**10-inch long range FPV quadcopter**

**Who and why**
- Licensed radio pilots who fly far by live picture and want a ready-built craft that they can repair themselves.
- They supply the battery, goggles and hand transmitter.

**Commercial**
- 3,000 a year.
- Retail price about €450 without battery; materials and assembly no more than €250.

**Flight**
- Four rotors with 10-inch propellers.
- Battery: six cells, 22.2 V, 12 Ah, 1.3 kg, with an XT90 plug.
- At least 30 minutes' hover on that battery.
- Full thrust of 38 N a rotor, in bursts of up to 5 s. The structure must carry it.
- No more than 1.2 kg without battery.

**Picture and control**
- Analogue picture at 5.8 GHz, usable at 5 km in clear sight.
- Control link at 915 MHz.
- Camera angle set by hand, from level to at least 35° up.

**Carrying**
- With propellers and video antenna off, it fits a case compartment of 400 x 350 x 100 mm.

**Must accept common spares**
- Motors: four M3 on a 19 mm circle.
- Propellers: 5 mm bore.
- Electronics and video transmitters: M3 on a 30.5 mm square.
- Cameras: 19 mm wide, M2 side screws.
- Video antennas: SMA.

**Repair**
- A pilot can change a broken rotor arm with hand tools, without soldering and without taking out the electronics.

**Environment**
- Outdoors in dry weather, 0 to 40 °C.

## Design

**What hover and full thrust ask of a rotor**

I allow 1.05 kg for the craft. With the 1.3 kg battery it weighs 23.1 N, so each rotor hovers at 5.8 N.

I choose a bought 3215 outrunner wound for 900 rpm a volt. At 60 A it gives (60 − 1.5) x 0.0106 = 0.62 N m at about 15,800 rpm, or 1,025 W. Through a 254 mm disc, with a figure of merit of 0.65, that is about 38 N. A 1,300 rpm a volt winding would need 86 A for the same torque, well over a 60 A controller channel.

Hover takes 0.62 x 5.8/38 = 0.09 N m, against 0.22 N m that the motor bears for long. The propeller sits straight on the motor. Its thrust pulls the shaft up against the lower of the motor's two ball bearings.

**Four discs and a tail between them**

A square layout on a 415 mm diagonal leaves 39 mm between neighbouring discs. The battery plug and video antenna must stand between the rear two. I set the motors 50° off the long axis instead. The discs are then 64 mm apart across the craft and 13 mm apart fore and aft, and the frame still fits the case.

**Separate arms, and the sheet they are cut from**

A one-piece frame needs fewer screws, but one broken arm scraps it, and its blank is about 300 x 360 mm. Four separate arms nest closely on the sheet and can be changed singly.

Price and stiffness divide the materials. Carbon fibre laminate costs several times as much as phenolic laminate, so only the arms and the key plate between their roots are routed from it. The other plates are phenolic, which also insulates the electronics and doesn't shade the antennas.

The arms are 7 mm thick and 15 to 17 mm wide. If the whole moment reaches the outer root screw, 171 mm from the motor, the stress is 38 x 171/(13.8 x 7²/6) = 58 MPa, against roughly 400 MPa for the sheet. At 5 mm thick it would be 113 MPa on the same assumption, still strong enough, but the arm would bend nearly three times as far.

Stiffness is what the carbon is paid for. With 55 GPa and 164 mm free length, the motor rises 38 x 164³/(3 x 55,000 x 457) = 2.2 mm at full thrust. With about 0.15 kg at its end, the arm swings at about 54 Hz. Phenolic at 8 GPa would bend 15 mm in the same outline and swing at about 20 Hz, low enough for the attitude control to excite it.

**Where the roots meet**

An arm aimed at the centre would pass 2 mm from the axis of a board-stack screw. Turned to 54.5°, its axis passes 12.7 mm away, and the root can run on inward.

Each root lies between a 3 mm clamp plate and the 2.5 mm deck, with two M3 screws 13 mm apart. Between the roots lies a key plate of the same 7 mm sheet. It holds each tapered root in a vee with 0.05 mm play at each flank, so the rotor's 0.67 N m peak torque needn't be carried by the screw holes alone. The craft stands on the button heads under the clamp plate.

**A bay 28 mm high**

Three things set the height between deck and top plate:

- The stack screws stand 22.5 mm above the deck.
- The transmitter, foam tape and receiver are 22.2 mm high.
- The camera needs 24.9 mm to swing up to 40°.

Eight turned aluminium columns, 28 mm long, hold the plates apart. They are 5 mm thick with 6 mm knurled ends, which give a grip while the screws are driven.

The camera hangs between two routed 2 mm cheeks. With its pivot 14.5 mm above the deck, its lower rear edge clears the deck by 1.4 mm at full tilt. A third screw in an arc slot locks the angle and ends the travel.

The 2 mm top plate carries the battery. At full thrust the battery presses with 152 x 1.3/2.35 = 84 N. Even if all of it bears at the middle of the longest span, 74 mm to the rear columns, that gives 84 x 74/4/(37 x 2²/6) = 63 MPa, against roughly 100 MPa for phenolic sheet. A die-cut EPDM pad, 3 mm thick, lifts the battery 1.35 mm clear of the screw heads.

**Two boards, and the heavy current**

One combined board would be lower, but a burnt motor channel would then cost the flight computer too. I use a 52 x 46 mm speed controller below and a 37 x 37 mm flight controller above, both on silicone grommets. Nylon spacers under the lower grommets, 1 mm thick, keep the ends of the battery leads 2.2 mm above the root screws, which touch the conducting carbon. A 12 mm bore through clamp plate, key and deck lets air reach the lower board.

The plug bears 90 A for long, and four motors at 22 A take 88 A. Bursts reach 260 A. In 5 s they warm the 10 AWG leads by an estimated 70 K, after which the flight controller throttles back. At 65 A a motor they also pass the channels' 60 A rating. The controller's maker must confirm 65 A for 5 s, or the limit be set to 60 A, which on paper still gives 38 N.

Each battery lead is tied to a column, which takes a pull on the plug. Flat PVC sleeves, cut from an extrusion, hold the motor leads on the arms. No two signal leads from the flight controller to camera, transmitter and receiver have the same number of poles, so they can't be swapped.

**Reaching 5 km**

At 5 km and 5.8 GHz the path loses 122 dB. A 2.5 W transmitter (34 dBm) with 2 dBi antennas leaves −84 dBm, 6 dB above a receiver limit of about −90 dBm. With 0.6 W nothing would be left. The transmitter's fins stand over a 22 x 21 mm window in the deck.

The video antenna leans back from a soft tail mount that also holds the receiver's dipole. I mould it in TPU: at 3,000 a year a tool is worthwhile, and the mount bends in a knock.

**Propellers**

The propellers are moulded in PA6-GF30, in two mirrored forms so that the rotors' torques cancel. At 15,800 rpm a 4.2 g blade centred at 50 mm radius pulls about 570 N. Its 32 mm² root sees 18 MPa from that, before bending. The thrust's bending probably adds more than that. It has to be worked out, with fatigue, before release, and the root thickened if it proves too weak.

**Assembly and repair**

Key and deck are laid on the clamp plate. The four stack screws go up through them into press nuts in the deck, and stay a quarter turn slack while the arms slide in. Columns, motors, boards, transmitter, camera cage and tail mount follow, then the top plate with eight screws. Propellers go on last.

To change an arm, the pilot slackens the four stack screws, takes out two root screws and four motor screws from below and peels off the lead sleeve. The motor stays on its leads.

**Check against the brief**

- Volume, 3,000 a year: met by the choice of processes. The routed plates and turned columns need no tools of their own.
- Cost: not costed; parts and assembly have to be priced against the €250 limit before release. Phenolic sheet, catalogue motors and shared M3 screws serve it; the carbon arms and key plate count against it.
- 30 minutes' hover: to be tested. About 81 W a rotor and 20 W of electronics take 344 W; 80% of 266 Wh lasts about 37 minutes.
- 38 N a rotor: thrust to be tested once the bending of the propellers' roots is worked out, and with it the plug, which bursts load to nearly three times its lasting 90 A. Its heating in 5 s has to be worked out first; if it gets too hot, the brief has to allow a larger plug than the XT90. The arms are strong enough on paper, at 58 MPa; the deck's edge, on which they lever, the clamp plate and the root screws are to be tested with them.
- Mass: met on the parts estimate, 1,050 g. Some 22 g of it is the price of carbon in arms and key plate, 110 cm³ at about 0.2 g/cm³ more than phenolic.
- Case: met, at about 361 x 306 x 78 mm with the plug standing up.
- Camera: met, 0 to 40°.
- Picture at 5 km: to be tested, with 6 dB in hand. The 915 MHz link is fitted; its range is to be tested with the carbon arms, which can shade the dipole.
- Battery and common spares: met; all the listed faces are built in. The pilot adds two straps for the battery.
- Arm change: to be tested. The stack nuts lie under the speed controller, where a spanner hardly reaches them. Loose nuts would turn with their screws, and a new arm would have to slide in between plates that still pinch. They are therefore pressed into the deck, and the pilot slackens the stack screws from below with a hex key.
- Dry weather, 0 to 40 °C: to be tested. Motors and boards are open to dust.

The weak spots that stay open:

- Arm stiffness is the largest. I wouldn't expect the craft to fly well at high thrust on phenolic arms, so the arms, and the key plate that shares their sheet, are carbon. Their roots still lie between phenolic plates, and the craft isn't released until a tethered test. For these plates the fallback is carbon in the same outlines. The carbon arms and this fallback are both at the expense of the price aim, by how much has to be worked out.
- There is no fuse, so the limit after a burst rests on the flight controller. If it fails, leads and plug can overheat and burn, so each channel of the speed controller also falls back to 22 A by itself after 5 s, and stays there until the leads have cooled.
- The pad's middle lies 26 mm behind the rotors' centre, so the battery must overhang it forward to balance. How far, and where the straps then sit, is still to be worked out.

The speed controller's own current limit is a setting, not a part of the model below, and I won't release the craft without it.

design.py (build123d, millimetres) builds the pieces and their assembly, and ends with product, the parts list, where each made piece names the folder of its shop programs. Its other words: bodies: what moves as one, the first standing still; joins: how the copies of a body hold; joints: a tree, each at 0 in the pose drawn; holds_by: the pair that keeps a setting, or hand, or load; stops: copies that meet at the end of a range; cables: drawn only; order: each copy with the way it comes from, and how far; show: about six seconds of the product at work; in_place: wound, tied or threaded where it sits; carries: the load of its use; yearly: how many are made in a year; spec: the ratings, loads, sizes and flows of such a product; drives: what moves each axis; tools: tool points with their payload; balances: it walks, flies, swims or balances. Part 1 of 2:

FILE: design.py
"""Ten-inch long range FPV quadcopter. The nose points to -x; the left side is -y."""

import functools
import math

from build123d import *


# Layout
DIAGONAL, MOTOR_BEARING = 415, 50  # motor to motor; degrees off the long axis
ARM_ANGLE = 54.5  # the arms' own direction, off the long axis
MOTOR_X = DIAGONAL / 2 * math.cos(math.radians(MOTOR_BEARING))
MOTOR_Y = DIAGONAL / 2 * math.sin(math.radians(MOTOR_BEARING))
# rotor: (side in x, side in y, 1 if it turns anticlockwise from above, where its first blade points)
ROTORS = {"front left": (-1, -1, 1, 176), "front right": (-1, 1, -1, 184), "rear right": (1, 1, 1, 0), "rear left": (1, -1, -1, 6)}

# Screws: ISO 7380 button heads; the craft stands on those under the clamp plate
M3, M3_HOLE, M2, M2_HOLE = 3, 3.2, 2, 2.2
M3_CLOSE, LEAD_IN = 3.1, 0.3  # holes that place the arms and the key; chamfer where a screw enters a plate
HEAD_D, HEAD_H = 5.7, 1.65
NUT_AF, NUT_H, LOCK_NUT_H = 5.5, 2.4, 4
PRESS_NUT_HOLE, PRESS_NUT_H = 4.2, 1.5

# Frame, from the floor up
CLAMP_T, ARM_T, DECK_T, COLUMN_H, TOP_T, PAD_T = 3, 7, 2.5, 28, 2, 3
Z_CLAMP = HEAD_H
Z_ARM = Z_CLAMP + CLAMP_T
Z_DECK = Z_ARM + ARM_T
Z_BAY = Z_DECK + DECK_T
Z_TOP = Z_BAY + COLUMN_H
Z_PAD = Z_TOP + TOP_T

# Arm: origin on the motor's axis, x outward. Outlines are halves, as (x, y, corner radius).
ARM_ROOT = [(-191, 3.5, 2), (-177, 8.5, 6)]
ARM_HALF = [*ARM_ROOT, (-60, 7.5, 200), (-22, 8, 25), (-8, 14, 4), (1, 14, 6), (11, 11.5, 10), (24.5, 3.5, 2)]
ARM_CHAMFER = 0.5
ARM_SCREWS = (171, 184)  # from the motor: into a column, into a press nut
MOTOR_PCD, SHAFT_RELIEF = 19, 8

# Plates
STACK = 30.5  # M3 square of FPV board stacks
CLAMP_QUARTER = [(38, 6, 6), (41, 26.5, 6.5), (23, 26.5, 10), (17, 25, 10)]
PLATE_CHAMFER = 0.4  # deck and top plate, both faces: leads and straps cross these edges
KEY_PLAY, KEY_END_PLAY = 0.05, 0.2  # at each flank of an arm's root, and at its end
KEY_WAIST, KEY_BORE = [(13, 19.5, 3), (9, 17, 3)], 12
DECK_HALF = [(-96, 14, 4), (-87, 20.5, 8), (-44, 21.5, 6), (-38, 26, 6), (-23, 26, 10), (-17, 24.5, 10), (17, 24.5, 10), (23, 26, 10), (38, 26, 6),
             (47, 19, 10), (92, 19, 15), (103, 15, 10), (113, 15, 5)]
NOTCH_X, NOTCH_W = 92, 12  # the battery leads rise through the top plate's tail
TOP_HALF = [(-82, 0, 2), (-91, 10, 3), (-90, 17, 3), (-84, 21, 6), (-72, 20, 20), (-58, 19.5, 20), (-46, 22, 20), (-34, 24, 20), (-20, 22, 30), (20, 22, 30),
            (34, 24, 20), (50, 20.5, 30), (76, 18, 40), (94, 18, 20), (104, 15, 15), (113, 14.5, 4.5), (113, NOTCH_W / 2, 3), (NOTCH_X, NOTCH_W / 2, 5)]
PAD_HALF = [(-27, 6, 6), (-20, 19, 4), (24, 19, 6), (34, 13.5, 6), (44, 19, 6), (75, 18, 2), (78.5, 7, 6)]
PAD_RIB_PITCH, PAD_GROOVE, PAD_GROOVE_DEEP = 1.5, 0.6, 0.15  # the rubber sheet comes finely ribbed
ARROW = [(-61.5, 0, 1), (-52.5, 6.5, 1), (-52.5, -6.5, 1)]  # window in deck and top plate that points forward
SPARE_X, SPARE_SQUARES = -57, (20, 25.5)  # M2 squares for a module in the front bay
DECK_BORE = 12  # air for the speed controller
DECK_VENT = (22, 21, 3)  # opens the transmitter's fins to the air below: long, wide, corner radius
TIE_HOLE_X, TIE_HOLE = 96, (3.5, 3.5, 1)  # spare, in the deck's tail
FRONT_COLUMN, REAR_COLUMN = (-81, 16.5), (108, 10)
COLUMN_D, COLUMN_THREAD, COLUMN_DRILL, COLUMN_CHAMFER = 5, 9, 2.5, 0.3
KNURL_D, KNURL_L, KNURL_RUN = 6, 6, 1.2  # both ends are thicker, and knurled to be held against the screws' torque; the slope to the waist

# Camera and its cheeks. Cheek: x as in the craft, y up from the deck.
CAMERA_W, CAMERA_X, CAMERA_UP = 19, -91.5, 14.5  # micro camera, 19 mm, M2 in each side
CAMERA_FRONT, CAMERA_BACK, LENS_D, LENS_REACH, CAMERA_THREAD = 3, 9, 14, 10, 5
CAMERA_SCREW_L, WAVE_D, WAVE_T = 6, 5, 0.5  # M2 screws on DIN 137 wave washers
CAMERA_TILT, CAMERA_TILT_MAX = 10, 40
CHEEK_T = 2
CHEEK_FOOT, CHEEK_HEAD, CHEEK_NOSE = (-95, -77), (-94, -69), (-103.5, 13.5)
LOWER_TAB_X, UPPER_TAB_X, TAB_L, TAB_H, TAB_LEAD, TAB_RELIEF = -86, -77, 7, 1.8, 0.5, 1.8
TAB_GRIP, TAB_PLAY = 0.04, 0.05  # a tab is tight between its slot's ends, and slips between its sides
CHEEK_H = COLUMN_H + 0.04  # over the shoulders: the front screws draw the top plate down on them
CHEEK_ARC = (6.5, 20, CAMERA_TILT_MAX)  # slot in which the camera's third screw ends the tilt and locks it: radius, start, sweep
CHEEK_HOLES = [(-87.5, 6), (-76.5, 14.5), (-76.5, 20)]  # other cameras' pivots

# Lead cover: a flat sleeve, taped to the arm
COVER_W, COVER_H, COVER_WALL, COVER_R, COVER_FROM, COVER_L = 11, 5, 1, 1.5, 99, 52
LEAD_D, LEAD_PITCH, SOLDER_H = 2.7, 2.9, 2  # 16 AWG silicone

# Motor 3215
BELL_D, BELL_FROM, BELL_RIM, MOTOR_H, SEAT_D, SPOKES, SPOKE_W = 39, 7.5, 28, 34.5, 14, 5, 3
RING_WALL, RING_LIP, MAGNET_T, MAGNETS, MAGNET_ARC = 1.75, 1, 1.5, 14, 17  # the ring's wall closes the magnets' flux; its lip takes the bell's spigot
STATOR_D, STATOR_H, STATOR_FROM, YOKE_D, TEETH, TOOTH_W, TOOTH_TIP, SLOT_MOUTH = 32, 15, 10.5, 18.6, 12, 3, 1, 1.8
COILS = [(9.6, 12, 4.8, 18.6), (12, 14.6, 6, 19.6)]  # each coil's layers: from, to, wide, high
BASE_D, BASE_HUB, BASE_T, LUG_W, TUBE_D = 29, 20, 5.5, 7, 15
BEARING_BORE, BEARING_D, BEARING_W, BEARING_SPLIT, BEARING_SHOULDER = 6, 12, 4, 8, 10.5
BEARING_Z = (3.5, STATOR_FROM + STATOR_H - BEARING_W)
SHAFT_FROM, STUD_D, STUD_L, WASHER_D, WASHER_T = 2.6, 5, 15.5, 8, 0.5
SPLICE_R, SPLICE_Z = 13, 4  # where the three leads leave the winding

# Propeller 10 x 4.5, three blades: z from the motor's seat
PROP_D, PROP_PITCH, BLADES = 254, 114, 3
HUB_D, HUB_H, HUB_BORE, HUB_LEAD, DRAFT = 17, 7.5, 5.03, 0.3, 1
HUB_POCKET = (5.4, 2.2, 70, 5.5)  # cored out from below: radius, width, degrees, depth
ROOT_DROP, CAMBER, TRAILING_LAND = 9, 0.035, 0.5  # most that a blade falls from edge to edge; of the chord; mm
# radius, leading edge, trailing edge, height of the leading edge, most fall, thickness
BLADE = [(5, 5.8, -5.8, 6, 4.4, 3.2), (11, 8.6, -7, 6.8, 6, 3.2), (19, 11.8, -8.7, 7.9, 8, 3), (28, 13.6, -10.2, 8.7, ROOT_DROP, 2.7),
         (39, 13.6, -10.7, 8.9, ROOT_DROP, 2.4), (53, 11.5, -10, 8.3, ROOT_DROP, 2.1), (69, 8.9, -8.7, 7.3, ROOT_DROP, 1.8), (86, 6.6, -7.5, 6.5, ROOT_DROP, 1.5),
         (102, 4.8, -6.4, 6, ROOT_DROP, 1.3), (116, 3.4, -5.4, 5.8, ROOT_DROP, 1.1), (PROP_D / 2 - 0.1, 2.3, -4.5, 5.9, ROOT_DROP, 1)]
PROP_NUT_AF, PROP_NUT_FLANGE, PROP_NUT_H = 8, 11.8, 7.1  # DIN 6926 M5

# Board stack
BOARD_T, BOARD_HOLE, BOARD_CORNER = 1.6, 4, 3
GROMMET_D, GROMMET_FOOT, GROMMET_H = 6, 4.2, 7.5  # 8 high until the lock nuts squeeze them
SPACER_T = 1  # under each lower grommet: keeps the battery leads' ends clear of the root screws
Z_SPACER = Z_BAY + PRESS_NUT_H
Z_GROMMETS = (Z_SPACER + SPACER_T, Z_SPACER + SPACER_T + GROMMET_H)
Z_ESC, Z_FC = (z + GROMMET_FOOT for z in Z_GROMMETS)
ESC_FRONT, ESC_REAR, ESC_W, FC_W = -24, 28, 46, 37
PHASE_PITCH, PHASE_Y, PHASE_HOLE = 4.2, 21.4, 1.2  # six motor pads a side; a plated hole ties each to the pad beneath
BATTERY_PAD, BATTERY_LAND, BATTERY_HOLE = (24.3, 11.5), (6.6, 8), 3.2  # each lead's core goes through a plated hole in its land
CAP_D, CAP_L, CAP_X, CAP_UP, CAP_LEG_X, CAP_LEG_PITCH, CAP_LEG_D, CAP_LEG_HOLE = 12.5, 20, ESC_REAR, 5, 26.7, 5, 0.6, 0.9
# JST SH sockets, 1 mm pitch: poles, board, 1 on top or -1 beneath, middle of the mouth, direction in which it faces
SH_DEEP, SH_H, SH_PLUG_OUT, SH_INSET, SH_GRIP = 4.3, 2.9, 2, 0.7, 0.06
SOCKETS = {"esc": (8, Z_ESC, 1, (ESC_FRONT + SH_INSET, 0), 180), "fc": (8, Z_FC, 1, (SH_INSET - FC_W / 2, 0), 180), "camera": (3, Z_FC, -1, (SH_INSET - FC_W / 2, 8), 180),
           "video": (6, Z_FC, 1, (FC_W / 2 - SH_INSET, 4.4), 0), "radio": (4, Z_FC, 1, (FC_W / 2 - SH_INSET, -4.8), 0)}  # no two leads have the same number of poles

# Rear bay
VTX_X, VTX_W, VTX_SINK_H, VTX_BOARD_T, VTX_COVER_H, VTX_THREAD = 71.5, 37, 10, 1.2, 5.5, 6
VTX_H = VTX_SINK_H + VTX_BOARD_T + VTX_COVER_H
VTX_CORNER, VTX_EAR_T, VTX_SCREW_D, VTX_FLUTES = 7, 1.2, 3.6, (7.5, 11.5)  # the cover's corners are stepped down for its screws; flutes, from the middle of a side
MMCX_Y, MMCX_D, MMCX_REACH, MMCX_NOSE_D, MMCX_NOSE_L, MMCX_BARREL_D = -6, 3.6, 5, 2.4, 4, 3.2  # angled MMCX plug
RX_X, RX_SIZE, RX_TAPE_T = 67, (19, 12, 3.5), 2  # the foam tape keeps the transmitter's heat from the receiver

# Tail
SLEEVE_D, SLEEVE_H, SLEEVE_GRIP, SLEEVE_LEAD = 10, 10, 0.2, 0.5
TAIL_W, TAIL_FRONT, LEG_T, ROOF_T, ROOF_BACK = 26, 110, 4, 3, 6  # the roof stands square to the antenna, and runs on so far behind its axis
LEG = [(134, 17, 0), (126.8, 15, 0), (121, 29, 8), (113, Z_TOP - SLEEVE_H, 0), (TAIL_FRONT, Z_TOP - SLEEVE_H, 0)]
EYE, EYE_D, EYE_ANGLE, EYE_NOTCH = (130.5, 15.5), 9.5, 118, (5.2, 2.6)  # closed eyes for the dipole; a notch lets its stem and lead pass: from the middle, wide
ANTENNA_AT, ANTENNA_ANGLE = (121.5, 36.9), 54.5  # where the antenna's axis leaves the roof
SMA_D, SMA_PITCH, SMA_HOLE, SMA_L, SMA_MATED = 6.35, 0.706, 6.5, 10, 4.4  # SMA bulkhead jack, 1/4-36
SMA_AF, SMA_HEX_H, SMA_BARREL_D, SMA_BARREL_L, SMA_RIB = 8, 2, 4, 6, 1.8  # two ribs under the roof keep its hexagon from turning
SMA_WASHER_D, SMA_WASHER_T, SMA_NUT_AF, SMA_NUT_H = 9.5, 0.5, 7.9, 1.8
FOOT_D, FOOT_L, FOOT_FLUTES = 10.5, 7.5, 10  # the antenna's moulded grip, over its SMA plug
STEM_D, STEM_L, ANTENNA_CAP_D, ANTENNA_CAP_L = 4, 135, 13, 14
DIPOLE_L, DIPOLE_BODY_D, DIPOLE_BODY_L, DIPOLE_D, DIPOLE_STEM = 80, 5, 30, 1.6, (4.8, 2.2)
PLUG_AT, PLUG_ANGLE, PLUG_W, PLUG_H, PLUG_L, PLUG_CAP = (113, 53.5), 43, 21, 10, 30, 9  # XT90
PLUG_MOUTH, PLUG_PINS, PLUG_PIN_D = 12, 11, 4.5
PLUG_GRIP = (6, 11, 0.4)  # finger panel in each broad face: long, wide, deep
BATTERY_LEAD_D = 5  # 10 AWG silicone
TIE_Z, TIE_RISE, TIE_W, TIE_T, TIE_HEAD = 26.3, 18, 2.5, 1, (5, 3.6, 4.7)  # each lead is tied to a column, where it rises by so many degrees

ON_FACE = (Align.CENTER, Align.CENTER, Align.MIN)
UNDER_FACE = (Align.CENTER, Align.CENTER, Align.MAX)


def polar(length, degrees):
    return Vector(length * math.cos(math.radians(degrees)), length * math.sin(math.radians(degrees)))


def both_sides(half):
    """The whole outline from its half at y >= 0."""
    return [*half, *((x, -y, r) for x, y, r in reversed(half) if y)]


def all_round(quarter):
    """The whole outline from its quarter at x, y > 0."""
    return both_sides([*quarter, *((-x, y, r) for x, y, r in reversed(quarter))])


def outline(corners):
    """A face from corners (x, y, radius)."""
    rounds = []
    for before, (x, y, radius), after in zip([corners[-1], *corners], corners, [*corners[1:], corners[0]]):
        corner = Vector(x, y)
        a, b = (Vector(*before[:2]) - corner).normalized(), (Vector(*after[:2]) - corner).normalized()
        half = math.acos(a.dot(b)) / 2
        reach = radius / math.tan(half)
        rounds.append((corner + a * reach, corner + (a + b).normalized() * (radius / math.sin(half) - radius), corner + b * reach))
    edges = [Edge.make_three_point_arc(*r) for r, c in zip(rounds, corners) if c[2]]
    edges += [Edge.make_line(r[2], s[0]) for r, s in zip(rounds, [*rounds[1:], rounds[0]])]
    face = Face(Wire.combine(edges)[0])
    return face if face.normal_at().Z > 0 else -face


def on_arm(along, across=0.0, sx=1, sy=1):
    """Where a point of an arm lies in the craft: along is outward from the motor, across toward the middle of the body's side."""
    p = Vector(MOTOR_X, MOTOR_Y) + polar(along, ARM_ANGLE) + polar(across, ARM_ANGLE + 90)
    return sx * p.X, sy * p.Y


def arm_place(sx, sy, z):
    return Location((sx * MOTOR_X, sy * MOTOR_Y, z), (0, 0, math.degrees(math.atan2(sy * polar(1, ARM_ANGLE).Y, sx * polar(1, ARM_ANGLE).X))))


QUADRANTS = [rotor[:2] for rotor in ROTORS.values()]
MID_COLUMNS = [on_arm(-ARM_SCREWS[0], 0, *q) for q in QUADRANTS]
PRESS_NUTS = [on_arm(-ARM_SCREWS[1], 0, *q) for q in QUADRANTS]
END_COLUMNS = [(x, side * y) for x, y in (FRONT_COLUMN, REAR_COLUMN) for side in (-1, 1)]
STACK_HOLES = [(sx * STACK / 2, sy * STACK / 2) for sx, sy in QUADRANTS]
VTX_HOLES = [(VTX_X + x, y) for x, y in STACK_HOLES]
MOTOR_HOLES = [tuple(polar(MOTOR_PCD / 2, 45 + 90 * k))[:2] for k in range(4)]
CAMERA_HOLES = [(0, 0), tuple(polar(CHEEK_ARC[0], CHEEK_ARC[1] + CHEEK_ARC[2]))[:2]]
CHEEK_Y = (CAMERA_W + CHEEK_T) / 2
PHASE_XS = [(k - 2.5) * PHASE_PITCH for k in range(6)]


# ---- Frame ----

def mouths(plate, z):
    """The rims of a plate's M3 holes on its face at z."""
    return plate.edges().filter_by(GeomType.CIRCLE).filter_by_position(Axis.Z, z - 0.01, z + 0.01).filter_by(lambda e: e.is_closed and M3 < 2 * e.radius < M3_HOLE + 0.01)


def tab_slots(x):
    """Both cheeks' slots, with ears in their corners for the cutter."""
    long, wide = TAB_L - TAB_GRIP, CHEEK_T + TAB_PLAY
    with BuildSketch(mode=Mode.PRIVATE) as slots:
        with Locations((x, CHEEK_Y), (x, -CHEEK_Y)):
            Rectangle(long, wide)
            with GridLocations(long - TAB_RELIEF, wide, 2, 2):
                Circle(TAB_RELIEF / 2)
    return slots.sketch


def make_arm():
    with BuildPart() as arm:
        extrude(outline(both_sides(ARM_HALF)), ARM_T)
        chamfer(arm.edges().filter_by(Plane.XY), ARM_CHAMFER)
        with Locations(*MOTOR_HOLES):
            Hole(M3_HOLE / 2)
        with Locations(*((-s, 0) for s in ARM_SCREWS)):
            Hole(M3_CLOSE / 2)
        Hole(SHAFT_RELIEF / 2)
        chamfer(mouths(arm, 0), LEAD_IN)
    return arm.part


def make_clamp_plate():
    with BuildPart() as plate:
        extrude(outline(all_round(CLAMP_QUARTER)), CLAMP_T)
        with Locations(*MID_COLUMNS, *PRESS_NUTS, *STACK_HOLES):
            Hole(M3_CLOSE / 2)
        Hole(KEY_BORE / 2)
        chamfer(mouths(plate, 0), LEAD_IN)
    return plate.part


def make_key_plate():
    """Takes each arm's root in a vee, by both flanks. It is cut from the same sheet as the arms, so that all five are clamped."""
    (end, tip, tip_r), (shoulder, flank, _) = ARM_ROOT
    slope = (flank - tip) / (shoulder - end)
    wider = KEY_PLAY * math.hypot(1, slope)
    floor, mouth = tip + wider - KEY_END_PLAY * slope, flank + wider
    vee = [(shoulder, -mouth, 0.8), (end - KEY_END_PLAY, -floor, tip_r), (end - KEY_END_PLAY, floor, tip_r), (shoulder, mouth, 1)]
    with BuildPart() as key:
        extrude(outline(all_round([*((*on_arm(along, across), r) for along, across, r in vee), *KEY_WAIST])), ARM_T)
        with Locations(*STACK_HOLES):
            Hole(M3_CLOSE / 2)
        Hole(KEY_BORE / 2)
        chamfer(mouths(key, 0), LEAD_IN)
    return key.part


def make_deck():
    with BuildPart() as deck:
        extrude(outline(both_sides(DECK_HALF)), DECK_T)
        chamfer(deck.edges().filter_by(Plane.XY), PLATE_CHAMFER)
        extrude(outline(ARROW), DECK_T, mode=Mode.SUBTRACT)
        extrude(tab_slots(LOWER_TAB_X), DECK_T, mode=Mode.SUBTRACT)
        with BuildSketch():
            with Locations((VTX_X, 0)):
                RectangleRounded(*DECK_VENT)
            with Locations((TIE_HOLE_X, 0)):
                RectangleRounded(*TIE_HOLE)
        extrude(amount=DECK_T, mode=Mode.SUBTRACT)
        with Locations(*MID_COLUMNS):
            Hole(M3_CLOSE / 2)
        with Locations(*END_COLUMNS, *VTX_HOLES):
            Hole(M3_HOLE / 2)
        with Locations(*PRESS_NUTS, *STACK_HOLES):
            Hole(PRESS_NUT_HOLE / 2)
        for square in SPARE_SQUARES:
            with Locations((SPARE_X, 0)), GridLocations(square, square, 2, 2):
                Hole(M2_HOLE / 2)
        Hole(DECK_BORE / 2)
        chamfer(mouths(deck, 0), LEAD_IN)
    return deck.part


def make_top_plate():
    with BuildPart() as plate:
        extrude(outline(both_sides(TOP_HALF)), TOP_T)
        chamfer(plate.edges().filter_by(Plane.XY), PLATE_CHAMFER)
        extrude(outline(ARROW), TOP_T, mode=Mode.SUBTRACT)
        extrude(tab_slots(UPPER_TAB_X), TOP_T, mode=Mode.SUBTRACT)
        with Locations(*MID_COLUMNS, *END_COLUMNS):
            Hole(M3_HOLE / 2)
        chamfer(mouths(plate, TOP_T), LEAD_IN)
    return plate.part


def make_cheek():
    tabs = ((LOWER_TAB_X, 0, -1), (UPPER_TAB_X, CHEEK_H, 1))
    with BuildPart() as cheek:
        extrude(outline([(CHEEK_FOOT[0], 0, 1), (CHEEK_FOOT[1], 0, 1), (CHEEK_HEAD[1], CHEEK_H, 1), (CHEEK_HEAD[0], CHEEK_H, 3), (*CHEEK_NOSE, 4)]), CHEEK_T)
        for x, y, way in tabs:
            extrude(outline([(x - TAB_L / 2, y, 0), (x + TAB_L / 2, y, 0), (x + TAB_L / 2, y + way * TAB_H, TAB_LEAD), (x - TAB_L / 2, y + way * TAB_H, TAB_LEAD)]), CHEEK_T)
        with BuildSketch():
            with Locations(*((x + side * (TAB_L + TAB_RELIEF) / 2, y) for x, y, _ in tabs for side in (-1, 1))):
                Circle(TAB_RELIEF / 2)  # lets the shoulder seat beside the tab
            SlotArc(cheek_arc(), M2_HOLE)
        extrude(amount=CHEEK_T, mode=Mode.SUBTRACT)
        with Locations((CAMERA_X, CAMERA_UP), *CHEEK_HOLES):
            Hole(M2_HOLE / 2)
    return cheek.part


def cheek_arc():
    radius, start, sweep = CHEEK_ARC
    return Edge.make_three_point_arc(*(Vector(CAMERA_X, CAMERA_UP) + polar(radius, start + sweep * k / 2) for k in range(3)))


def make_column():
    end = [(0, 0), (KNURL_D / 2 - COLUMN_CHAMFER, 0), (KNURL_D / 2, COLUMN_CHAMFER), (KNURL_D / 2, KNURL_L), (COLUMN_D / 2, KNURL_L + KNURL_RUN)]
    with BuildPart() as column:
        with BuildSketch(Plane.XZ):
            Polygon(*end, *((r, COLUMN_H - z) for r, z in reversed(end)), align=None)
        revolve(axis=Axis.Z)
        Hole(COLUMN_DRILL / 2)
        with Locations((0, 0, COLUMN_THREAD / 2), (0, 0, COLUMN_H - COLUMN_THREAD / 2)):
            Cylinder(M3 / 2, COLUMN_THREAD, mode=Mode.SUBTRACT)
    return column.part


def make_battery_pad():
    with BuildPart() as pad:
        extrude(outline(both_sides(PAD_HALF)), PAD_T)
        room = pad.part.bounding_box()
        with BuildSketch(Plane.XY.offset(PAD_T)):
            with Locations((room.center().X, 0)), GridLocations(PAD_RIB_PITCH, 0, int(room.size.X / PAD_RIB_PITCH) - 1, 1):
                Rectangle(PAD_GROOVE, room.size.Y + 2)
        extrude(amount=-PAD_GROOVE_DEEP, mode=Mode.SUBTRACT)
    return pad.part


def make_lead_cover():
    with BuildPart() as cover:
        with BuildSketch(Plane.YZ):
            RectangleRounded(COVER_W, COVER_H, COVER_R)
            RectangleRounded(COVER_W - 2 * COVER_WALL, COVER_H - 2 * COVER_WALL, COVER_R - COVER_WALL, mode=Mode.SUBTRACT)
        extrude(amount=COVER_L)
    return cover.part


ANTENNA_WAY = Vector(polar(1, ANTENNA_ANGLE).X, 0, polar(1, ANTENNA_ANGLE).Y)
ANTENNA_PLANE = Plane((ANTENNA_AT[0], 0, ANTENNA_AT[1]), (0, 1, 0), ANTENNA_WAY)


EYE_PLACE = Location((EYE[0], 0, EYE[1]), (0, -EYE_ANGLE, 0))  # its x runs up the leg


def on_roof(back, up=0.0):
    """x and z of a point that lies so far behind the antenna's axis and above the roof."""
    return tuple(Vector(ANTENNA_AT) + polar(back, ANTENNA_ANGLE - 90) + polar(up, ANTENNA_ANGLE))[:2]


def roof_at(z, up=0.0):
    """The point of the roof's slope at that height."""
    return on_roof((on_roof(0, up)[1] - z) / math.cos(math.radians(ANTENNA_ANGLE)), up)


def tail_room(floor=0.0):
    """The hollow under the roof and between the legs. It widens downward, for draft."""
    ceiling, lean = Z_TOP - ROOF_T, math.tan(math.radians(DRAFT))
    back = on_roof(3 * ROOF_BACK + 4, -ROOF_T)
    top, bottom = TAIL_W / 2 - LEG_T, TAIL_W / 2 - LEG_T + lean * (ceiling - floor)
    with BuildPart(mode=Mode.PRIVATE) as room:
        with BuildSketch(Plane.XZ):
            Polygon((TAIL_FRONT - 1, floor), (back[0], floor), back, roof_at(ceiling, -ROOF_T), (TAIL_FRONT - 1, ceiling), align=None)
        extrude(amount=TAIL_W, both=True)
        with BuildSketch(Plane.YZ):
            Polygon((-bottom, floor), (bottom, floor), (top, ceiling), (-top, ceiling), align=None)
        extrude(amount=back[0] + 1, mode=Mode.INTERSECT)
    return room.part


def make_tail_mount():
    """Slides over the rear columns. Its roof carries the video antenna's jack, its legs the receiver's dipole."""
    sleeves = [(REAR_COLUMN[0], side * REAR_COLUMN[1], Z_TOP - SLEEVE_H) for side in (-1, 1)]
    bore, eye, lean = (KNURL_D - SLEEVE_GRIP) / 2, (DIPOLE_BODY_D - SLEEVE_GRIP) / 2, math.tan(math.radians(DRAFT))
    with BuildPart() as mount:
        extrude(Plane.XZ * outline([(TAIL_FRONT, Z_TOP, 0), (*roof_at(Z_TOP), 0), (*on_roof(ROOF_BACK), 1), *LEG]), TAIL_W / 2, both=True, taper=DRAFT)
        with Locations(EYE_PLACE), Locations(Plane.XZ, Plane.ZX):
            Cone(EYE_D / 2, EYE_D / 2 - lean * TAIL_W / 2, TAIL_W / 2, align=ON_FACE)
        add(tail_room(), mode=Mode.SUBTRACT)
        with Locations(*sleeves):
            Cone(SLEEVE_D / 2 - lean * SLEEVE_H, SLEEVE_D / 2, SLEEVE_H, align=ON_FACE)
            Cylinder(bore, SLEEVE_H, align=ON_FACE, mode=Mode.SUBTRACT)
            Cone(bore + SLEEVE_LEAD, bore, SLEEVE_LEAD, align=ON_FACE, mode=Mode.SUBTRACT)
        rib = [on_roof(-5.5, -ROOF_T), on_roof(-3, -ROOF_T - SMA_HEX_H), on_roof(3, -ROOF_T - SMA_HEX_H), on_roof(4, -ROOF_T)]
        with BuildSketch(*(Plane.XZ.offset(side * (SMA_AF + SMA_RIB) / 2) for side in (-1, 1))):
            Polygon(*rib, align=None)
        extrude(amount=SMA_RIB / 2, both=True)
        with Locations(ANTENNA_PLANE):
            Cylinder(SMA_HOLE / 2, ROOF_T, align=UNDER_FACE, mode=Mode.SUBTRACT)
        with BuildSketch(Plane.XZ):
            with Locations(Location(EYE, EYE_ANGLE)):
                Circle(eye)
                SlotCenterPoint((EYE_NOTCH[0] / 2 - EYE_NOTCH[1] / 4, 0), (0, 0), EYE_NOTCH[1])
        extrude(amount=TAIL_W / 2, both=True, mode=Mode.SUBTRACT)
        with Locations(EYE_PLACE), Locations(Plane.XZ.offset(TAIL_W / 2), Plane.ZX.offset(TAIL_W / 2)):
            Cone(eye, eye + SLEEVE_LEAD, SLEEVE_LEAD, align=UNDER_FACE, mode=Mode.SUBTRACT)
    return mount.part


# ---- Propellers ----

def mean_line(row, share):
    """The point of a blade's mean line at that share of the chord, from the leading edge."""
    radius, lead, trail, high, most, _ = row
    chord = lead - trail
    fall = min(chord * PROP_PITCH / (2 * math.pi * radius), most)
    return Vector(radius, lead - share * chord, high - share * fall + 4 * CAMBER * chord * share * (1 - share))


def aerofoil(row):
    """A four-digit NACA thickness, laid upright about the mean line so that the mould draws."""
    def half(s):
        return Vector(0, 0, 5 * (row[5] - 0.3 * TRAILING_LAND) * (0.2969 * s ** 0.5 - 0.126 * s - 0.3516 * s ** 2 + 0.2843 * s ** 3 - 0.1036 * s ** 4) + s * TRAILING_LAND / 2)
    shares = [(k / 7) ** 2 for k in range(1, 8)]
    points = [*(mean_line(row, s) + half(s) for s in reversed(shares)), mean_line(row, 0), *(mean_line(row, s) - half(s) for s in shares)]
    return Wire([Edge.make_spline(points, parameters=list(range(len(points)))), Edge.make_line(points[-1], points[0])])


@functools.cache
def make_propeller_ccw():
    radius, width, arc, depth = HUB_POCKET
    lean = HUB_H / 2 * math.tan(math.radians(DRAFT))
    with BuildPart() as propeller:
        with BuildSketch(Plane.XZ):
            Polygon((0, 0), (HUB_D / 2 - lean, 0), (HUB_D / 2, HUB_H / 2), (HUB_D / 2 - lean, HUB_H), (0, HUB_H), align=None)
        revolve(axis=Axis.Z)
        with PolarLocations(0, BLADES):
            add(Solid.make_loft([aerofoil(row) for row in BLADE]))
        with BuildSketch():
            with PolarLocations(0, BLADES, 180 / BLADES):
                SlotArc(Edge.make_three_point_arc(polar(radius, -arc / 2), polar(radius, 0), polar(radius, arc / 2)), width)
        extrude(amount=depth, taper=DRAFT, mode=Mode.SUBTRACT)
        Hole(HUB_BORE / 2)
        Cone(HUB_BORE / 2 + HUB_LEAD, HUB_BORE / 2, HUB_LEAD, align=ON_FACE, mode=Mode.SUBTRACT)
    return propeller.part


def make_propeller_cw():
    with BuildPart() as propeller:
        add(make_propeller_ccw())
        mirror(about=Plane.XZ, mode=Mode.REPLACE)
    return propeller.part


# ---- Boards, bare ----

def make_speed_controller():
    with BuildPart() as board:
        with BuildSketch():
            with Locations(((ESC_FRONT + ESC_REAR) / 2, 0)):
                RectangleRounded(ESC_REAR - ESC_FRONT, ESC_W, BOARD_CORNER)
        extrude(amount=BOARD_T)
        with Locations(*STACK_HOLES):
            Hole(BOARD_HOLE / 2)
        with Locations(*((x, side * PHASE_Y) for x in PHASE_XS for side in (-1, 1))):
            Hole(PHASE_HOLE / 2)
        with Locations(*((BATTERY_PAD[0], side * BATTERY_PAD[1]) for side in (-1, 1))):
            Hole(BATTERY_HOLE / 2)
        with Locations((CAP_LEG_X, -CAP_LEG_PITCH / 2), (CAP_LEG_X, CAP_LEG_PITCH / 2)):
            Hole(CAP_LEG_HOLE / 2)
    return board.part


def make_flight_controller():
    with BuildPart() as board:
        with BuildSketch():
            RectangleRounded(FC_W, FC_W, BOARD_CORNER)
        extrude(amount=BOARD_T)
        with Locations(*STACK_HOLES):
            Hole(BOARD_HOLE / 2)
    return board.part


# ---- The motor's parts (one bought unit); its leads leave toward -x ----

def make_motor_base():
    with BuildPart() as base:
        with BuildSketch():
            for angle in (45, -45):
                SlotOverall(BASE_D, LUG_W, angle)
            Circle(BASE_HUB / 2)
        extrude(amount=BASE_T)
        chamfer(base.faces().sort_by(Axis.Z)[0].edges(), 0.5)
        Cylinder(TUBE_D / 2 + 0.4, STATOR_FROM, align=ON_FACE)  # shoulder for the stator
        Cylinder(TUBE_D / 2, STATOR_FROM + STATOR_H, align=ON_FACE)
        Hole(BEARING_SHOULDER / 2)
        Cylinder(BEARING_D / 2, BEARING_Z[0] + BEARING_W, align=ON_FACE, mode=Mode.SUBTRACT)
        with Locations((0, 0, BEARING_Z[1])):
            Cylinder(BEARING_D / 2, BEARING_W, align=ON_FACE, mode=Mode.SUBTRACT)
        with Locations(*MOTOR_HOLES):
            Hole(M3 / 2)
    return base.part


def make_stator_core():
    with BuildPart() as core:
        with BuildSketch(Plane.XY.offset(STATOR_FROM)):
            Circle(STATOR_D / 2)
            Circle(STATOR_D / 2 - TOOTH_TIP, mode=Mode.SUBTRACT)
            with PolarLocations(STATOR_D / 2, TEETH, 180 / TEETH):
                Rectangle(4 * TOOTH_TIP, SLOT_MOUTH, mode=Mode.SUBTRACT)
            with PolarLocations(0, TEETH):
                Rectangle((STATOR_D - TOOTH_TIP) / 2, TOOTH_W, align=(Align.MIN, Align.CENTER))
            Circle(YOKE_D / 2)
            Circle(TUBE_D / 2, mode=Mode.SUBTRACT)
        extrude(amount=STATOR_H)
    return core.part


def make_winding():
    middle = STATOR_FROM + STATOR_H / 2
    with BuildPart() as coil:
        for start, end, wide, high in COILS:
            with BuildSketch(Plane.YZ.offset(start)):
                with Locations((0, middle)):
                    RectangleRounded(wide, high, wide / 2 - 0.6)
                    Rectangle(TOOTH_W, STATOR_H, mode=Mode.SUBTRACT)
            extrude(amount=end - start)
    with BuildPart() as winding:
        with PolarLocations(0, TEETH):
            add(coil.part)
        with BuildSketch(Plane.XY.offset(BELL_FROM)):  # links from coil to coil
            Circle(COILS[0][1] - 0.3)
            Circle(COILS[0][0] + 0.4, mode=Mode.SUBTRACT)
        extrude(amount=1.8)
        with Locations((-SPLICE_R + 1, 0, SPLICE_Z - LEAD_D / 2)):
            Box(2, 3 * LEAD_PITCH, BELL_FROM + 0.5 - SPLICE_Z + LEAD_D / 2, align=ON_FACE)
    return winding.part


def make_bearing_outer():
    with BuildPart() as ring:
        Cylinder(BEARING_D / 2, BEARING_W, align=ON_FACE)
        Hole(BEARING_SPLIT / 2 + 0.05)
    return ring.part


def make_bearing_inner():
    with BuildPart() as ring:
        Cylinder(BEARING_SPLIT / 2, BEARING_W, align=ON_FACE)
        Hole(BEARING_BORE / 2)
    return ring.part


def make_flux_ring():
    with BuildPart() as ring:
        with BuildSketch(Plane.XY.offset(BELL_FROM)):
            Circle(BELL_D / 2)
            Circle(BELL_D / 2 - RING_WALL, mode=Mode.SUBTRACT)
        extrude(amount=BELL_RIM - 1 - BELL_FROM)
        with Locations((0, 0, STATOR_FROM + STATOR_H)):
            Cylinder(BELL_D / 2 - RING_LIP, BELL_RIM - STATOR_FROM - STATOR_H, align=ON_FACE, mode=Mode.SUBTRACT)
        chamfer(ring.edges().group_by(Axis.Z)[0].sort_by(SortBy.RADIUS)[-1], 0.4)
    return ring.part


def make_magnet():
    with BuildPart() as magnet:
        with BuildSketch(Plane.XZ):
            with Locations((BELL_D / 2 - RING_WALL, STATOR_FROM)):
                Rectangle(MAGNET_T, STATOR_H, align=(Align.MAX, Align.MIN))
        revolve(axis=Axis.Z, revolution_arc=MAGNET_ARC)
    return magnet.part


def make_bell():
    rim, spigot, seat, top = BELL_D / 2, BELL_D / 2 - RING_LIP, SEAT_D / 2, STATOR_FROM + STATOR_H
    with BuildPart() as bell:
        with BuildSketch(Plane.XZ):
            Polygon((BEARING_BORE / 2, top), (BEARING_SPLIT / 2, top), (BEARING_SPLIT / 2, top + 1), (seat - 1, BELL_RIM + 1.5), (rim - 4.5, BELL_RIM + 0.6), (spigot - 1, BELL_RIM - 0.6),
                    (spigot - 1, top), (spigot, top), (spigot, BELL_RIM - 1), (rim, BELL_RIM - 1), (rim, BELL_RIM - 0.3), (rim - 0.8, BELL_RIM + 0.5), (rim - 4, BELL_RIM + 2.4), (seat, MOTOR_H - 2),
                    (seat, MOTOR_H), (BEARING_BORE / 2, MOTOR_H), align=None)
        revolve(axis=Axis.Z)
        with BuildSketch(Plane.XY.offset(top)) as windows:
            Circle(spigot - 1.2)
            Circle(seat + 0.8, mode=Mode.SUBTRACT)
            with PolarLocations(0, SPOKES):
                Rectangle(rim, SPOKE_W, align=(Align.MIN, Align.CENTER), mode=Mode.SUBTRACT)
            fillet(windows.vertices(), 1.5)
        extrude(amount=MOTOR_H - top, mode=Mode.SUBTRACT)
    return bell.part


def make_motor_shaft():
    with BuildPart() as shaft:
        with Locations((0, 0, SHAFT_FROM)):
            Cylinder(BEARING_BORE / 2, MOTOR_H - SHAFT_FROM, align=ON_FACE)
            Cylinder(M3 / 2, 8, align=ON_FACE, mode=Mode.SUBTRACT)
        with Locations((0, 0, MOTOR_H)):
            Cylinder(STUD_D / 2, STUD_L, align=ON_FACE)
        chamfer(shaft.edges().group_by(Axis.Z)[-1], 0.5)
    return shaft.part


def make_shaft_ring():
    """O-ring 6 x 1, squeezed between the washer and the lower bearing."""
    with BuildPart() as ring:
        with BuildSketch(Plane.XZ):
            with Locations(((BEARING_BORE + 1) / 2, (SHAFT_FROM + BEARING_Z[0]) / 2)):
                RectangleRounded(1, BEARING_Z[0] - SHAFT_FROM, 0.35)
        revolve(axis=Axis.Z)
    return ring.part


def make_shaft_washer():
    with BuildPart() as washer:
        with Locations((0, 0, SHAFT_FROM)):
            Cylinder(WASHER_D / 2, WASHER_T, align=UNDER_FACE)
        Hole(M3_HOLE / 2)
    return washer.part


# ---- Other bought parts ----

def make_button_screw(length):
    with BuildPart() as screw:
        with BuildSketch(Plane.XZ):
            with BuildLine():
                Polyline((1.15, HEAD_H), (0, HEAD_H), (0, -length), (M3 / 2 - 0.35, -length), (M3 / 2, 0.35 - length), (M3 / 2, 0), (HEAD_D / 2, 0), (HEAD_D / 2, 0.25))
                RadiusArc((HEAD_D / 2, 0.25), (1.15, HEAD_H), -3.2)
            make_face()
        revolve(axis=Axis.Z)
        with BuildSketch(Plane.XY.offset(HEAD_H)):
            RegularPolygon(1, 6, major_radius=False)
        extrude(amount=-1.1, mode=Mode.SUBTRACT)
    return screw.part


def make_camera_screw():
    with BuildPart() as screw:
        Cylinder(1.9, M2, align=ON_FACE)
        Cylinder(M2 / 2, CAMERA_SCREW_L, align=UNDER_FACE)
        with BuildSketch(Plane.XY.offset(M2)):
            RegularPolygon(0.75, 6, major_radius=False)
        extrude(amount=-1.1, mode=Mode.SUBTRACT)
    return screw.part


def make_wave_washer():
    with BuildPart() as washer:
        Cylinder(WAVE_D / 2, WAVE_T, align=ON_FACE)
        Hole(M2_HOLE / 2)
    return washer.part


def make_stack_spacer():
    with BuildPart() as spacer:
        Cylinder(GROMMET_D / 2, SPACER_T, align=ON_FACE)
        Hole(M3_HOLE / 2)
    return spacer.part


def make_lock_nut():
    with BuildPart() as nut:
        with BuildSketch():
            RegularPolygon(NUT_AF / 2, 6, major_radius=False)
        extrude(amount=NUT_H)
        Cylinder(2.6, LOCK_NUT_H, align=ON_FACE)
        Hole(M3 / 2)
    return nut.part


def make_press_nut():
    with BuildPart() as nut:
        Cylinder(3.15, PRESS_NUT_H, align=ON_FACE)
        Cylinder(PRESS_NUT_HOLE / 2, 0.9, align=UNDER_FACE)
        Hole(M3 / 2)
    return nut.part


def make_propeller_nut():
    with BuildPart() as nut:
        with BuildSketch():
            RegularPolygon(PROP_NUT_AF / 2, 6, major_radius=False)
        extrude(amount=PROP_NUT_H - 2)
        Cylinder(PROP_NUT_FLANGE / 2, 1, align=ON_FACE)
        Cylinder(PROP_NUT_AF / 2 - 0.2, PROP_NUT_H, align=ON_FACE)
        fillet(nut.edges().group_by(Axis.Z)[-1], 0.8)
        Hole(STUD_D / 2)
    return nut.part


def make_grommet():
    with BuildPart() as grommet:
        Cylinder(GROMMET_D / 2, GROMMET_H, align=ON_FACE)
        chamfer(grommet.edges().filter_by(GeomType.CIRCLE), 0.4)
        with BuildSketch(Plane.XY.offset(GROMMET_FOOT)):
            Circle(GROMMET_D)
            Circle(BOARD_HOLE / 2, mode=Mode.SUBTRACT)
        extrude(amount=BOARD_T, mode=Mode.SUBTRACT)
        Hole(M3 / 2 + 0.05)
    return grommet.part


def make_capacitor():
    """Lies against the speed controller's rear edge, with its legs bent down through the board; z = 0 is the board's underside."""
    with BuildPart() as capacitor:
        with BuildSketch(Plane.YZ.offset(CAP_X)):
            with Locations((0, CAP_UP)):
                Circle(CAP_D / 2)
        extrude(amount=CAP_L)
        fillet(capacitor.edges().filter_by(GeomType.CIRCLE), 0.7)
        for y in (-CAP_LEG_PITCH / 2, CAP_LEG_PITCH / 2):
            with BuildLine():
                FilletPolyline((CAP_X + 1, y, CAP_UP), (CAP_LEG_X, y, CAP_UP), (CAP_LEG_X, y, -0.8), radius=1)
            with BuildSketch(Plane((CAP_X + 1, y, CAP_UP), z_dir=(-1, 0, 0))):
                Circle(CAP_LEG_D / 2)
            sweep()
    return capacitor.part


def make_socket(poles):
    """JST SH side-entry header: its mouth at x = 0, facing +x, the board at z = 0."""
    with BuildPart() as socket:
        Box(SH_DEEP, poles + 2, SH_H, align=(Align.MAX, Align.CENTER, Align.MIN))
        with Locations((0, 0, SH_H / 2)):
            Box(3, poles + 0.8, 1.8, align=(Align.MAX, Align.CENTER, Align.CENTER), mode=Mode.SUBTRACT)
        with Locations((0, poles / 2, SH_H / 2 + 0.9)):
            Box(3, 0.6, 0.6, align=(Align.MAX, Align.CENTER, Align.CENTER), mode=Mode.SUBTRACT)  # keyway
    return socket.part


def make_signal_plug(poles):
    with BuildPart() as plug:
        with Locations((0, 0, SH_H / 2)):
            Box(3, poles + 0.8 + SH_GRIP, 1.8, align=(Align.MAX, Align.CENTER, Align.CENTER))
            Box(SH_PLUG_OUT, poles + 2, 2.4, align=(Align.MIN, Align.CENTER, Align.CENTER))
        with Locations((0, poles / 2, SH_H / 2 + 0.9)):
            Box(3, 0.5, 0.5, align=(Align.MAX, Align.CENTER, Align.CENTER))  # key
    return plug.part


def make_camera():
    """Origin on its pivot, looking toward -x."""
    with BuildPart() as camera:
        with BuildSketch(Plane.YZ.offset(-CAMERA_FRONT)):
            RectangleRounded(CAMERA_W, CAMERA_W, 2.5)
        extrude(amount=CAMERA_FRONT + CAMERA_BACK)
        chamfer(camera.faces().sort_by(Axis.X)[0].edges(), 1)
        with Locations(Plane.YZ):
            Cylinder(LENS_D / 2 - 1, LENS_REACH - 2, align=UNDER_FACE)
        with Locations(Plane.YZ.offset(-LENS_REACH)):
            Cylinder(LENS_D / 2, 5, align=ON_FACE)
            Cone(LENS_D / 2 - 1.2, LENS_D / 2 - 3, 0.8, align=ON_FACE, mode=Mode.SUBTRACT)
        with Locations((CAMERA_BACK, 0, -4)):
            Box(3, 6, 3)  # its three-pole plug
        with Locations(Plane.XZ.offset(CAMERA_W / 2), Plane.XZ.offset(CAMERA_THREAD - CAMERA_W / 2)), Locations(*CAMERA_HOLES):
            Cylinder(M2 / 2, CAMERA_THREAD, align=UNDER_FACE, mode=Mode.SUBTRACT)
    return camera.part


def make_transmitter_sink():
    with BuildPart() as sink:
        with BuildSketch():
            RectangleRounded(VTX_W, VTX_W, 3)
            for x in VTX_FLUTES:
                with GridLocations(2 * x, VTX_W, 2, 2):
                    Circle(1, mode=Mode.SUBTRACT)
        extrude(amount=VTX_SINK_H)
        with GridLocations(0, 3.2, 1, 7):
            Box(VTX_W, 1.8, VTX_SINK_H - 3, align=ON_FACE, mode=Mode.SUBTRACT)  # between the fins
        with Locations(*STACK_HOLES):
            Cylinder(M3 / 2, VTX_THREAD, align=ON_FACE, mode=Mode.SUBTRACT)
    return sink.part


def make_transmitter_board():
    with BuildPart() as board:
        with BuildSketch(Plane.XY.offset(VTX_SINK_H)):
            RectangleRounded(VTX_W, VTX_W, 3)
        extrude(amount=VTX_BOARD_T)
    return board.part


def make_transmitter_cover():
    with BuildPart() as cover:
        with BuildSketch(Plane.XY.offset(VTX_SINK_H + VTX_BOARD_T)):
            RectangleRounded(VTX_W - 0.6, VTX_W - 0.6, 2.7)
        extrude(amount=VTX_COVER_H)
        chamfer(cover.edges().group_by(Axis.Z)[-1], 0.5)
        with BuildSketch(Plane.XY.offset(VTX_SINK_H + VTX_BOARD_T + VTX_EAR_T)):
            with GridLocations(VTX_W, VTX_W, 2, 2):
                RectangleRounded(2 * VTX_CORNER, 2 * VTX_CORNER, 3)
        extrude(amount=VTX_COVER_H, mode=Mode.SUBTRACT)
        with Locations(Plane.XY.offset(VTX_SINK_H + VTX_BOARD_T + VTX_EAR_T)), Locations(*STACK_HOLES):
            Cylinder(VTX_SCREW_D / 2, 1.3, align=ON_FACE)  # the heads of its own screws
        with BuildSketch(Plane.XY.offset(VTX_SINK_H + VTX_BOARD_T + VTX_EAR_T + 0.3)):
            with Locations(*STACK_HOLES):
                RegularPolygon(0.75, 6, major_radius=False)
        extrude(amount=1, mode=Mode.SUBTRACT)
        with Locations((-VTX_W / 2, 0, VTX_SINK_H + VTX_BOARD_T)):
            Box(3, 8, SH_H, align=ON_FACE)  # its six-pole plug
        with Locations(Plane((VTX_W / 2, MMCX_Y, VTX_SINK_H + VTX_BOARD_T + 1.6), z_dir=(1, 0, 0))):
            Cylinder(MMCX_NOSE_D / 2, MMCX_NOSE_L, align=UNDER_FACE, mode=Mode.SUBTRACT)
    return cover.part


def make_coax_plug():
    """Origin on the transmitter's rear face; the lead leaves downward."""
    with BuildPart() as plug:
        with Locations(Plane.YZ):
            Cylinder(MMCX_NOSE_D / 2, MMCX_NOSE_L, align=UNDER_FACE)
            Cylinder(MMCX_BARREL_D / 2, MMCX_REACH, align=ON_FACE)
        with Locations((MMCX_REACH, 0, 0)):
            Box(MMCX_D, MMCX_D, MMCX_D)
        with Locations(Plane((MMCX_REACH, 0, 0), z_dir=(1, 0, -2))):
            Cylinder(1.2, 4, align=ON_FACE)
    return plug.part


def make_antenna_jack():
    """SMA bulkhead jack on the other end of that lead. z = 0 bears on the roof's underside."""
    with BuildPart() as jack:
        Cylinder(SMA_D / 2, SMA_L, align=ON_FACE)
        chamfer(jack.edges().group_by(Axis.Z)[-1], 0.4)
        with BuildSketch():
            RegularPolygon(SMA_AF / 2, 6, major_radius=False, rotation=30)
        extrude(amount=-SMA_HEX_H)
        Cylinder(SMA_BARREL_D / 2, SMA_HEX_H + SMA_BARREL_L, align=UNDER_FACE)
    return jack.part


def make_antenna_washer():
    with BuildPart() as washer:
        Cylinder(SMA_WASHER_D / 2, SMA_WASHER_T, align=ON_FACE)
        Hole(SMA_HOLE / 2)
    return washer.part


def make_antenna_nut():
    with BuildPart() as nut:
        with BuildSketch():
            RegularPolygon(SMA_NUT_AF / 2, 6, major_radius=False)
        extrude(amount=SMA_NUT_H)
        Hole(SMA_D / 2)
    return nut.part


def make_cable_tie():
    """Drawn tight, slantwise, round a column at y > 0 and a battery lead at y < 0; its tail is cut off."""
    slant = math.radians(45 - TIE_RISE / 2)
    wide, long = COLUMN_D / math.cos(slant) + TIE_W * math.tan(slant), COLUMN_D + BATTERY_LEAD_D
    with BuildPart() as tie:
        with BuildSketch():
            RectangleRounded(wide + 2 * TIE_T, long + 2 * TIE_T, COLUMN_D / 2 + TIE_T)
            RectangleRounded(wide, long, COLUMN_D / 2 - 0.1, mode=Mode.SUBTRACT)
        extrude(amount=TIE_W / 2, both=True)
        with Locations((0, -long / 2, 0)):
            Box(*TIE_HEAD, align=(Align.CENTER, Align.MAX, Align.CENTER))
    return tie.part


def make_receiver_tape():
    with BuildPart() as tape:
        Box(RX_SIZE[0], RX_SIZE[1] - 2, RX_TAPE_T, align=ON_FACE)
    return tape.part


def make_receiver():
    with BuildPart() as receiver:
        Box(*RX_SIZE, align=ON_FACE)
        fillet(receiver.edges().filter_by(Axis.X), 1.2)
    return receiver.part


def make_video_antenna():
    """z = 0 at the mouth of its SMA plug."""
    foot, stem, cap, end = FOOT_D / 2, STEM_D / 2, ANTENNA_CAP_D / 2, STEM_L + ANTENNA_CAP_L
    with BuildPart() as antenna:
        with BuildSketch(Plane.XZ):
            Polygon((0, 0), (foot - 0.3, 0), (foot, 0.3), (foot, FOOT_L - 0.8), (foot - 0.8, FOOT_L), (stem + 0.6, FOOT_L), (stem + 0.6, FOOT_L + 4), (stem, FOOT_L + 5),
                    (stem, STEM_L - 4), (stem + 0.8, STEM_L - 3.5), (stem + 0.8, STEM_L - 1), (cap - 1, STEM_L), (cap, STEM_L + 1.2), (cap, end - 0.8), (cap - 0.8, end), (0, end), align=None)
            with Locations((cap, STEM_L + 3)):
                Rectangle(0.6, 0.5, mode=Mode.SUBTRACT)  # seam of the cap's two shells
        revolve(axis=Axis.Z)
        with BuildSketch(Plane.XY.offset(1.2)):
            with PolarLocations(foot + 0.3, FOOT_FLUTES):
                Circle(0.9)
        extrude(amount=FOOT_L, mode=Mode.SUBTRACT)
        Cylinder(SMA_D / 2, SMA_MATED, align=ON_FACE, mode=Mode.SUBTRACT)  # 1/4-36
    return antenna.part


def make_dipole():
    with BuildPart() as dipole:
        with Locations(Plane.XZ):
            Cylinder(DIPOLE_BODY_D / 2, DIPOLE_BODY_L)
        chamfer(dipole.edges().filter_by(GeomType.CIRCLE), 0.5)
        with Locations(Plane.XZ):
            Cylinder(DIPOLE_D / 2, DIPOLE_L)
        with Locations(Plane.XZ.offset(DIPOLE_L / 2 - 1.5), Plane.XZ.offset(1.5 - DIPOLE_L / 2)):
            Cylinder(DIPOLE_D, 3)
        with Locations(Plane.YZ):
            Cylinder(DIPOLE_STEM[1] / 2, DIPOLE_STEM[0], align=ON_FACE)  # moulded over the lead
    return dipole.part

def make_battery_plug():
    """Its leads enter at x = 0; the two cut corners key it."""
    w, h = PLUG_W / 2, PLUG_H / 2
    shell = [(-w, -h, 0.8), (w - 3, -h, 0.8), (w, 2.5 - h, 0.8), (w, h - 2.5, 0.8), (w - 3, h, 0.8), (-w, h, 0.8)]
    with BuildPart() as plug:
        extrude(Plane.YZ.offset(PLUG_CAP) * outline(shell), PLUG_L - PLUG_CAP)
        with BuildSketch(Plane.YZ):
            RectangleRounded(PLUG_W - 6, PLUG_H - 1.5, 2.5)
        with BuildSketch(Plane.YZ.offset(PLUG_CAP)):
            RectangleRounded(PLUG_W - 0.4, PLUG_H - 0.2, 3.5)
        loft()
        with BuildSketch(Plane.YZ):
            RectangleRounded(PLUG_W - 7.5, PLUG_H - 3, 1.8)
        with BuildSketch(Plane.YZ.offset(PLUG_CAP)):
            RectangleRounded(PLUG_W - 2.5, PLUG_H - 2.5, 2.5)
        loft(mode=Mode.SUBTRACT)  # the cap covers the solder joints
        extrude(Plane.YZ.offset(PLUG_L) * outline([(y - math.copysign(1, y), z - math.copysign(1, z), 0.4) for y, z, _ in shell]), -PLUG_MOUTH, mode=Mode.SUBTRACT)
        with Locations(*((PLUG_CAP + 1.5 + PLUG_GRIP[0] / 2, -1, side * h) for side in (-1, 1))):
            Box(*PLUG_GRIP[:2], 2 * PLUG_GRIP[2], mode=Mode.SUBTRACT)
        with Locations((0, -PLUG_PINS / 2, 0), (0, PLUG_PINS / 2, 0)):
            add(make_battery_pin(), mode=Mode.SUBTRACT)
    return plug.part


def make_battery_pin():
    with BuildPart() as pin:
        with Locations(Plane.YZ.offset(PLUG_CAP)):
            Cylinder(PLUG_PIN_D / 2, PLUG_L - PLUG_CAP - 1.5, align=ON_FACE)
        with Locations(Plane.YZ.offset(PLUG_CAP + 2)):
            Cylinder(PLUG_PIN_D / 2 + 0.7, 4, align=ON_FACE)  # collar, moulded into the shell
        chamfer(pin.edges().group_by(Axis.X)[-1], 0.8)
    return pin.part


# ---- Places ----

def socket_place(name):
    _, z, side, (x, y), angle = SOCKETS[name]
    return Location((x, y, z + BOARD_T * (side > 0)), (0, 0, angle)) * Location((0, 0, 0), (180 * (side < 0), 0, 0))


FLIP = Location((0, 0, 0), (180, 0, 0))
MOTOR_PLACES = [arm_place(sx, sy, Z_DECK) for sx, sy in QUADRANTS]
ROTOR_PLACES = [Location((sx * MOTOR_X, sy * MOTOR_Y, Z_DECK), (0, 0, angle)) for sx, sy, _, angle in ROTORS.values()]
CAMERA_PLACE = Location((CAMERA_X, 0, Z_BAY + CAMERA_UP), (0, CAMERA_TILT, 0))
CAMERA_SEATS = [CAMERA_PLACE * Location((x, side * (CAMERA_W / 2 + CHEEK_T), z), (-90 * side, 0, 0))
                for side, (x, z) in ((-1, CAMERA_HOLES[0]), (1, CAMERA_HOLES[0]), (1, CAMERA_HOLES[1]))]  # both pivots, and the right cheek's slot
VTX_PLACE = Location((VTX_X, 0, Z_BAY))
MMCX_PLACE = VTX_PLACE * Location((VTX_W / 2, MMCX_Y, VTX_SINK_H + VTX_BOARD_T + 1.6))
JACK_PLACE = ANTENNA_PLANE.offset(-ROOF_T).location
TIE_X, TIE_Y = on_arm(-ARM_SCREWS[0])[0], on_arm(-ARM_SCREWS[0])[1] - (COLUMN_D + BATTERY_LEAD_D) / 2  # where a battery lead lies against its column
TIE_PLACES = [Location((TIE_X, side * (TIE_Y + COLUMN_D / 2), TIE_Z), (0, 45 - TIE_RISE / 2, 90 - 90 * side)) for side in (-1, 1)]
PLUG_PLACE = Location((PLUG_AT[0], 0, PLUG_AT[1]), (0, -PLUG_ANGLE, 0))

if __name__ == "__main__":
    arm, cheek, column, cover = make_arm(), make_cheek(), make_column(), make_lead_cover()
    screw = {length: make_button_screw(length) for length in (6, 8, 12, 16, 20, 35)}
    base, core, winding, outer, inner = make_motor_base(), make_stator_core(), make_winding(), make_bearing_outer(), make_bearing_inner()
    ring, magnet, bell, shaft, o_ring, washer = make_flux_ring(), make_magnet(), make_bell(), make_motor_shaft(), make_shaft_ring(), make_shaft_washer()
    ccw, cw, propeller_nut, shaft_screw = make_propeller_ccw(), make_propeller_cw(), make_propeller_nut(), make_button_screw(6)
    lock_nut, press_nut, spacer, grommet = make_lock_nut(), make_press_nut(), make_stack_spacer(), make_grommet()
    camera_screw, wave_washer, pin, tie = make_camera_screw(), make_wave_washer(), make_battery_pin(), make_cable_tie()
    socket, plug = {n: make_socket(n) for n in (3, 4, 6, 8)}, {n: make_signal_plug(n) for n in (3, 4, 6, 8)}
    assembly = Compound(children=[
        Location((0, 0, Z_CLAMP)) * make_clamp_plate(),  # Clamp plate-1
        Location((0, 0, Z_ARM)) * make_key_plate(),  # Key plate-1
        *[arm_place(*q, Z_ARM) * arm for q in QUADRANTS],  # Arm
        Location((0, 0, Z_DECK)) * make_deck(),  # Deck-1
        Location((0, 0, Z_TOP)) * make_top_plate(),  # Top plate-1
        Location((0, 0, Z_PAD)) * make_battery_pad(),  # Battery pad-1
        *[Location((0, side * CHEEK_Y + CHEEK_T / 2, Z_BAY), (90, 0, 0)) * cheek for side in (-1, 1)],  # Camera cheek
        *[Location((*p, Z_BAY)) * column for p in MID_COLUMNS + END_COLUMNS],  # Column
        *[Location((*p, Z_BAY)) * press_nut for p in PRESS_NUTS + STACK_HOLES],  # Press nut
        *[Location((*p, Z_CLAMP)) * FLIP * screw[16] for p in PRESS_NUTS],  # Root screw
        *[Location((*p, Z_CLAMP)) * FLIP * screw[20] for p in MID_COLUMNS],  # Arm screw
        *[Location((*p, Z_DECK)) * FLIP * screw[8] for p in END_COLUMNS],  # Plate screw
        *[Location((*p, Z_PAD)) * screw[8] for p in MID_COLUMNS + END_COLUMNS],  # Plate screw
        *[Location((*p, Z_CLAMP)) * FLIP * screw[35] for p in STACK_HOLES],  # Stack screw
        *[Location((*p, Z_SPACER)) * spacer for p in STACK_HOLES],  # Stack spacer
        *[Location((*p, z)) * grommet for z in Z_GROMMETS for p in STACK_HOLES],  # Grommet
        *[Location((*p, Z_GROMMETS[1] + GROMMET_H)) * lock_nut for p in STACK_HOLES],  # Lock nut
        Location((0, 0, Z_ESC)) * make_speed_controller(),  # Speed controller-1
        Location((0, 0, Z_ESC)) * make_capacitor(),  # Capacitor-1
        Location((0, 0, Z_FC)) * make_flight_controller(),  # Flight controller-1
        *[socket_place(name) * socket[8] for name in ("esc", "fc")],  # Harness socket
        *[socket_place(name) * plug[8] for name in ("esc", "fc")],  # Harness plug
        socket_place("video") * socket[6],  # Video socket-1
        socket_place("video") * plug[6],  # Video plug-1
        socket_place("radio") * socket[4],  # Radio socket-1
        socket_place("radio") * plug[4],  # Radio plug-1
        socket_place("camera") * socket[3],  # Camera socket-1
        socket_place("camera") * plug[3],  # Camera plug-1
        *[place * Location((-COVER_FROM - COVER_L, 0, COVER_H / 2)) * cover for place in MOTOR_PLACES],  # Lead cover
        *[place * Location((*p, -ARM_T)) * FLIP * screw[12] for place in MOTOR_PLACES for p in MOTOR_HOLES],  # Motor screw
        *[place * base for place in MOTOR_PLACES],  # Motor base
        *[place * core for place in MOTOR_PLACES],  # Stator core
        *[place * winding for place in MOTOR_PLACES],  # Stator winding
        *[place * Location((0, 0, z)) * outer for place in MOTOR_PLACES for z in BEARING_Z],  # Bearing outer ring
        *[place * Location((0, 0, z)) * inner for place in ROTOR_PLACES for z in BEARING_Z],  # Bearing inner ring
        *[place * bell for place in ROTOR_PLACES],  # Motor bell
        *[place * ring for place in ROTOR_PLACES],  # Flux ring
        *[place * Location((0, 0, 0), (0, 0, 360 / MAGNETS * k)) * magnet for place in ROTOR_PLACES for k in range(MAGNETS)],  # Magnet
        *[place * shaft for place in ROTOR_PLACES],  # Motor shaft
        *[place * o_ring for place in ROTOR_PLACES],  # Shaft O-ring
        *[place * washer for place in ROTOR_PLACES],  # Shaft washer
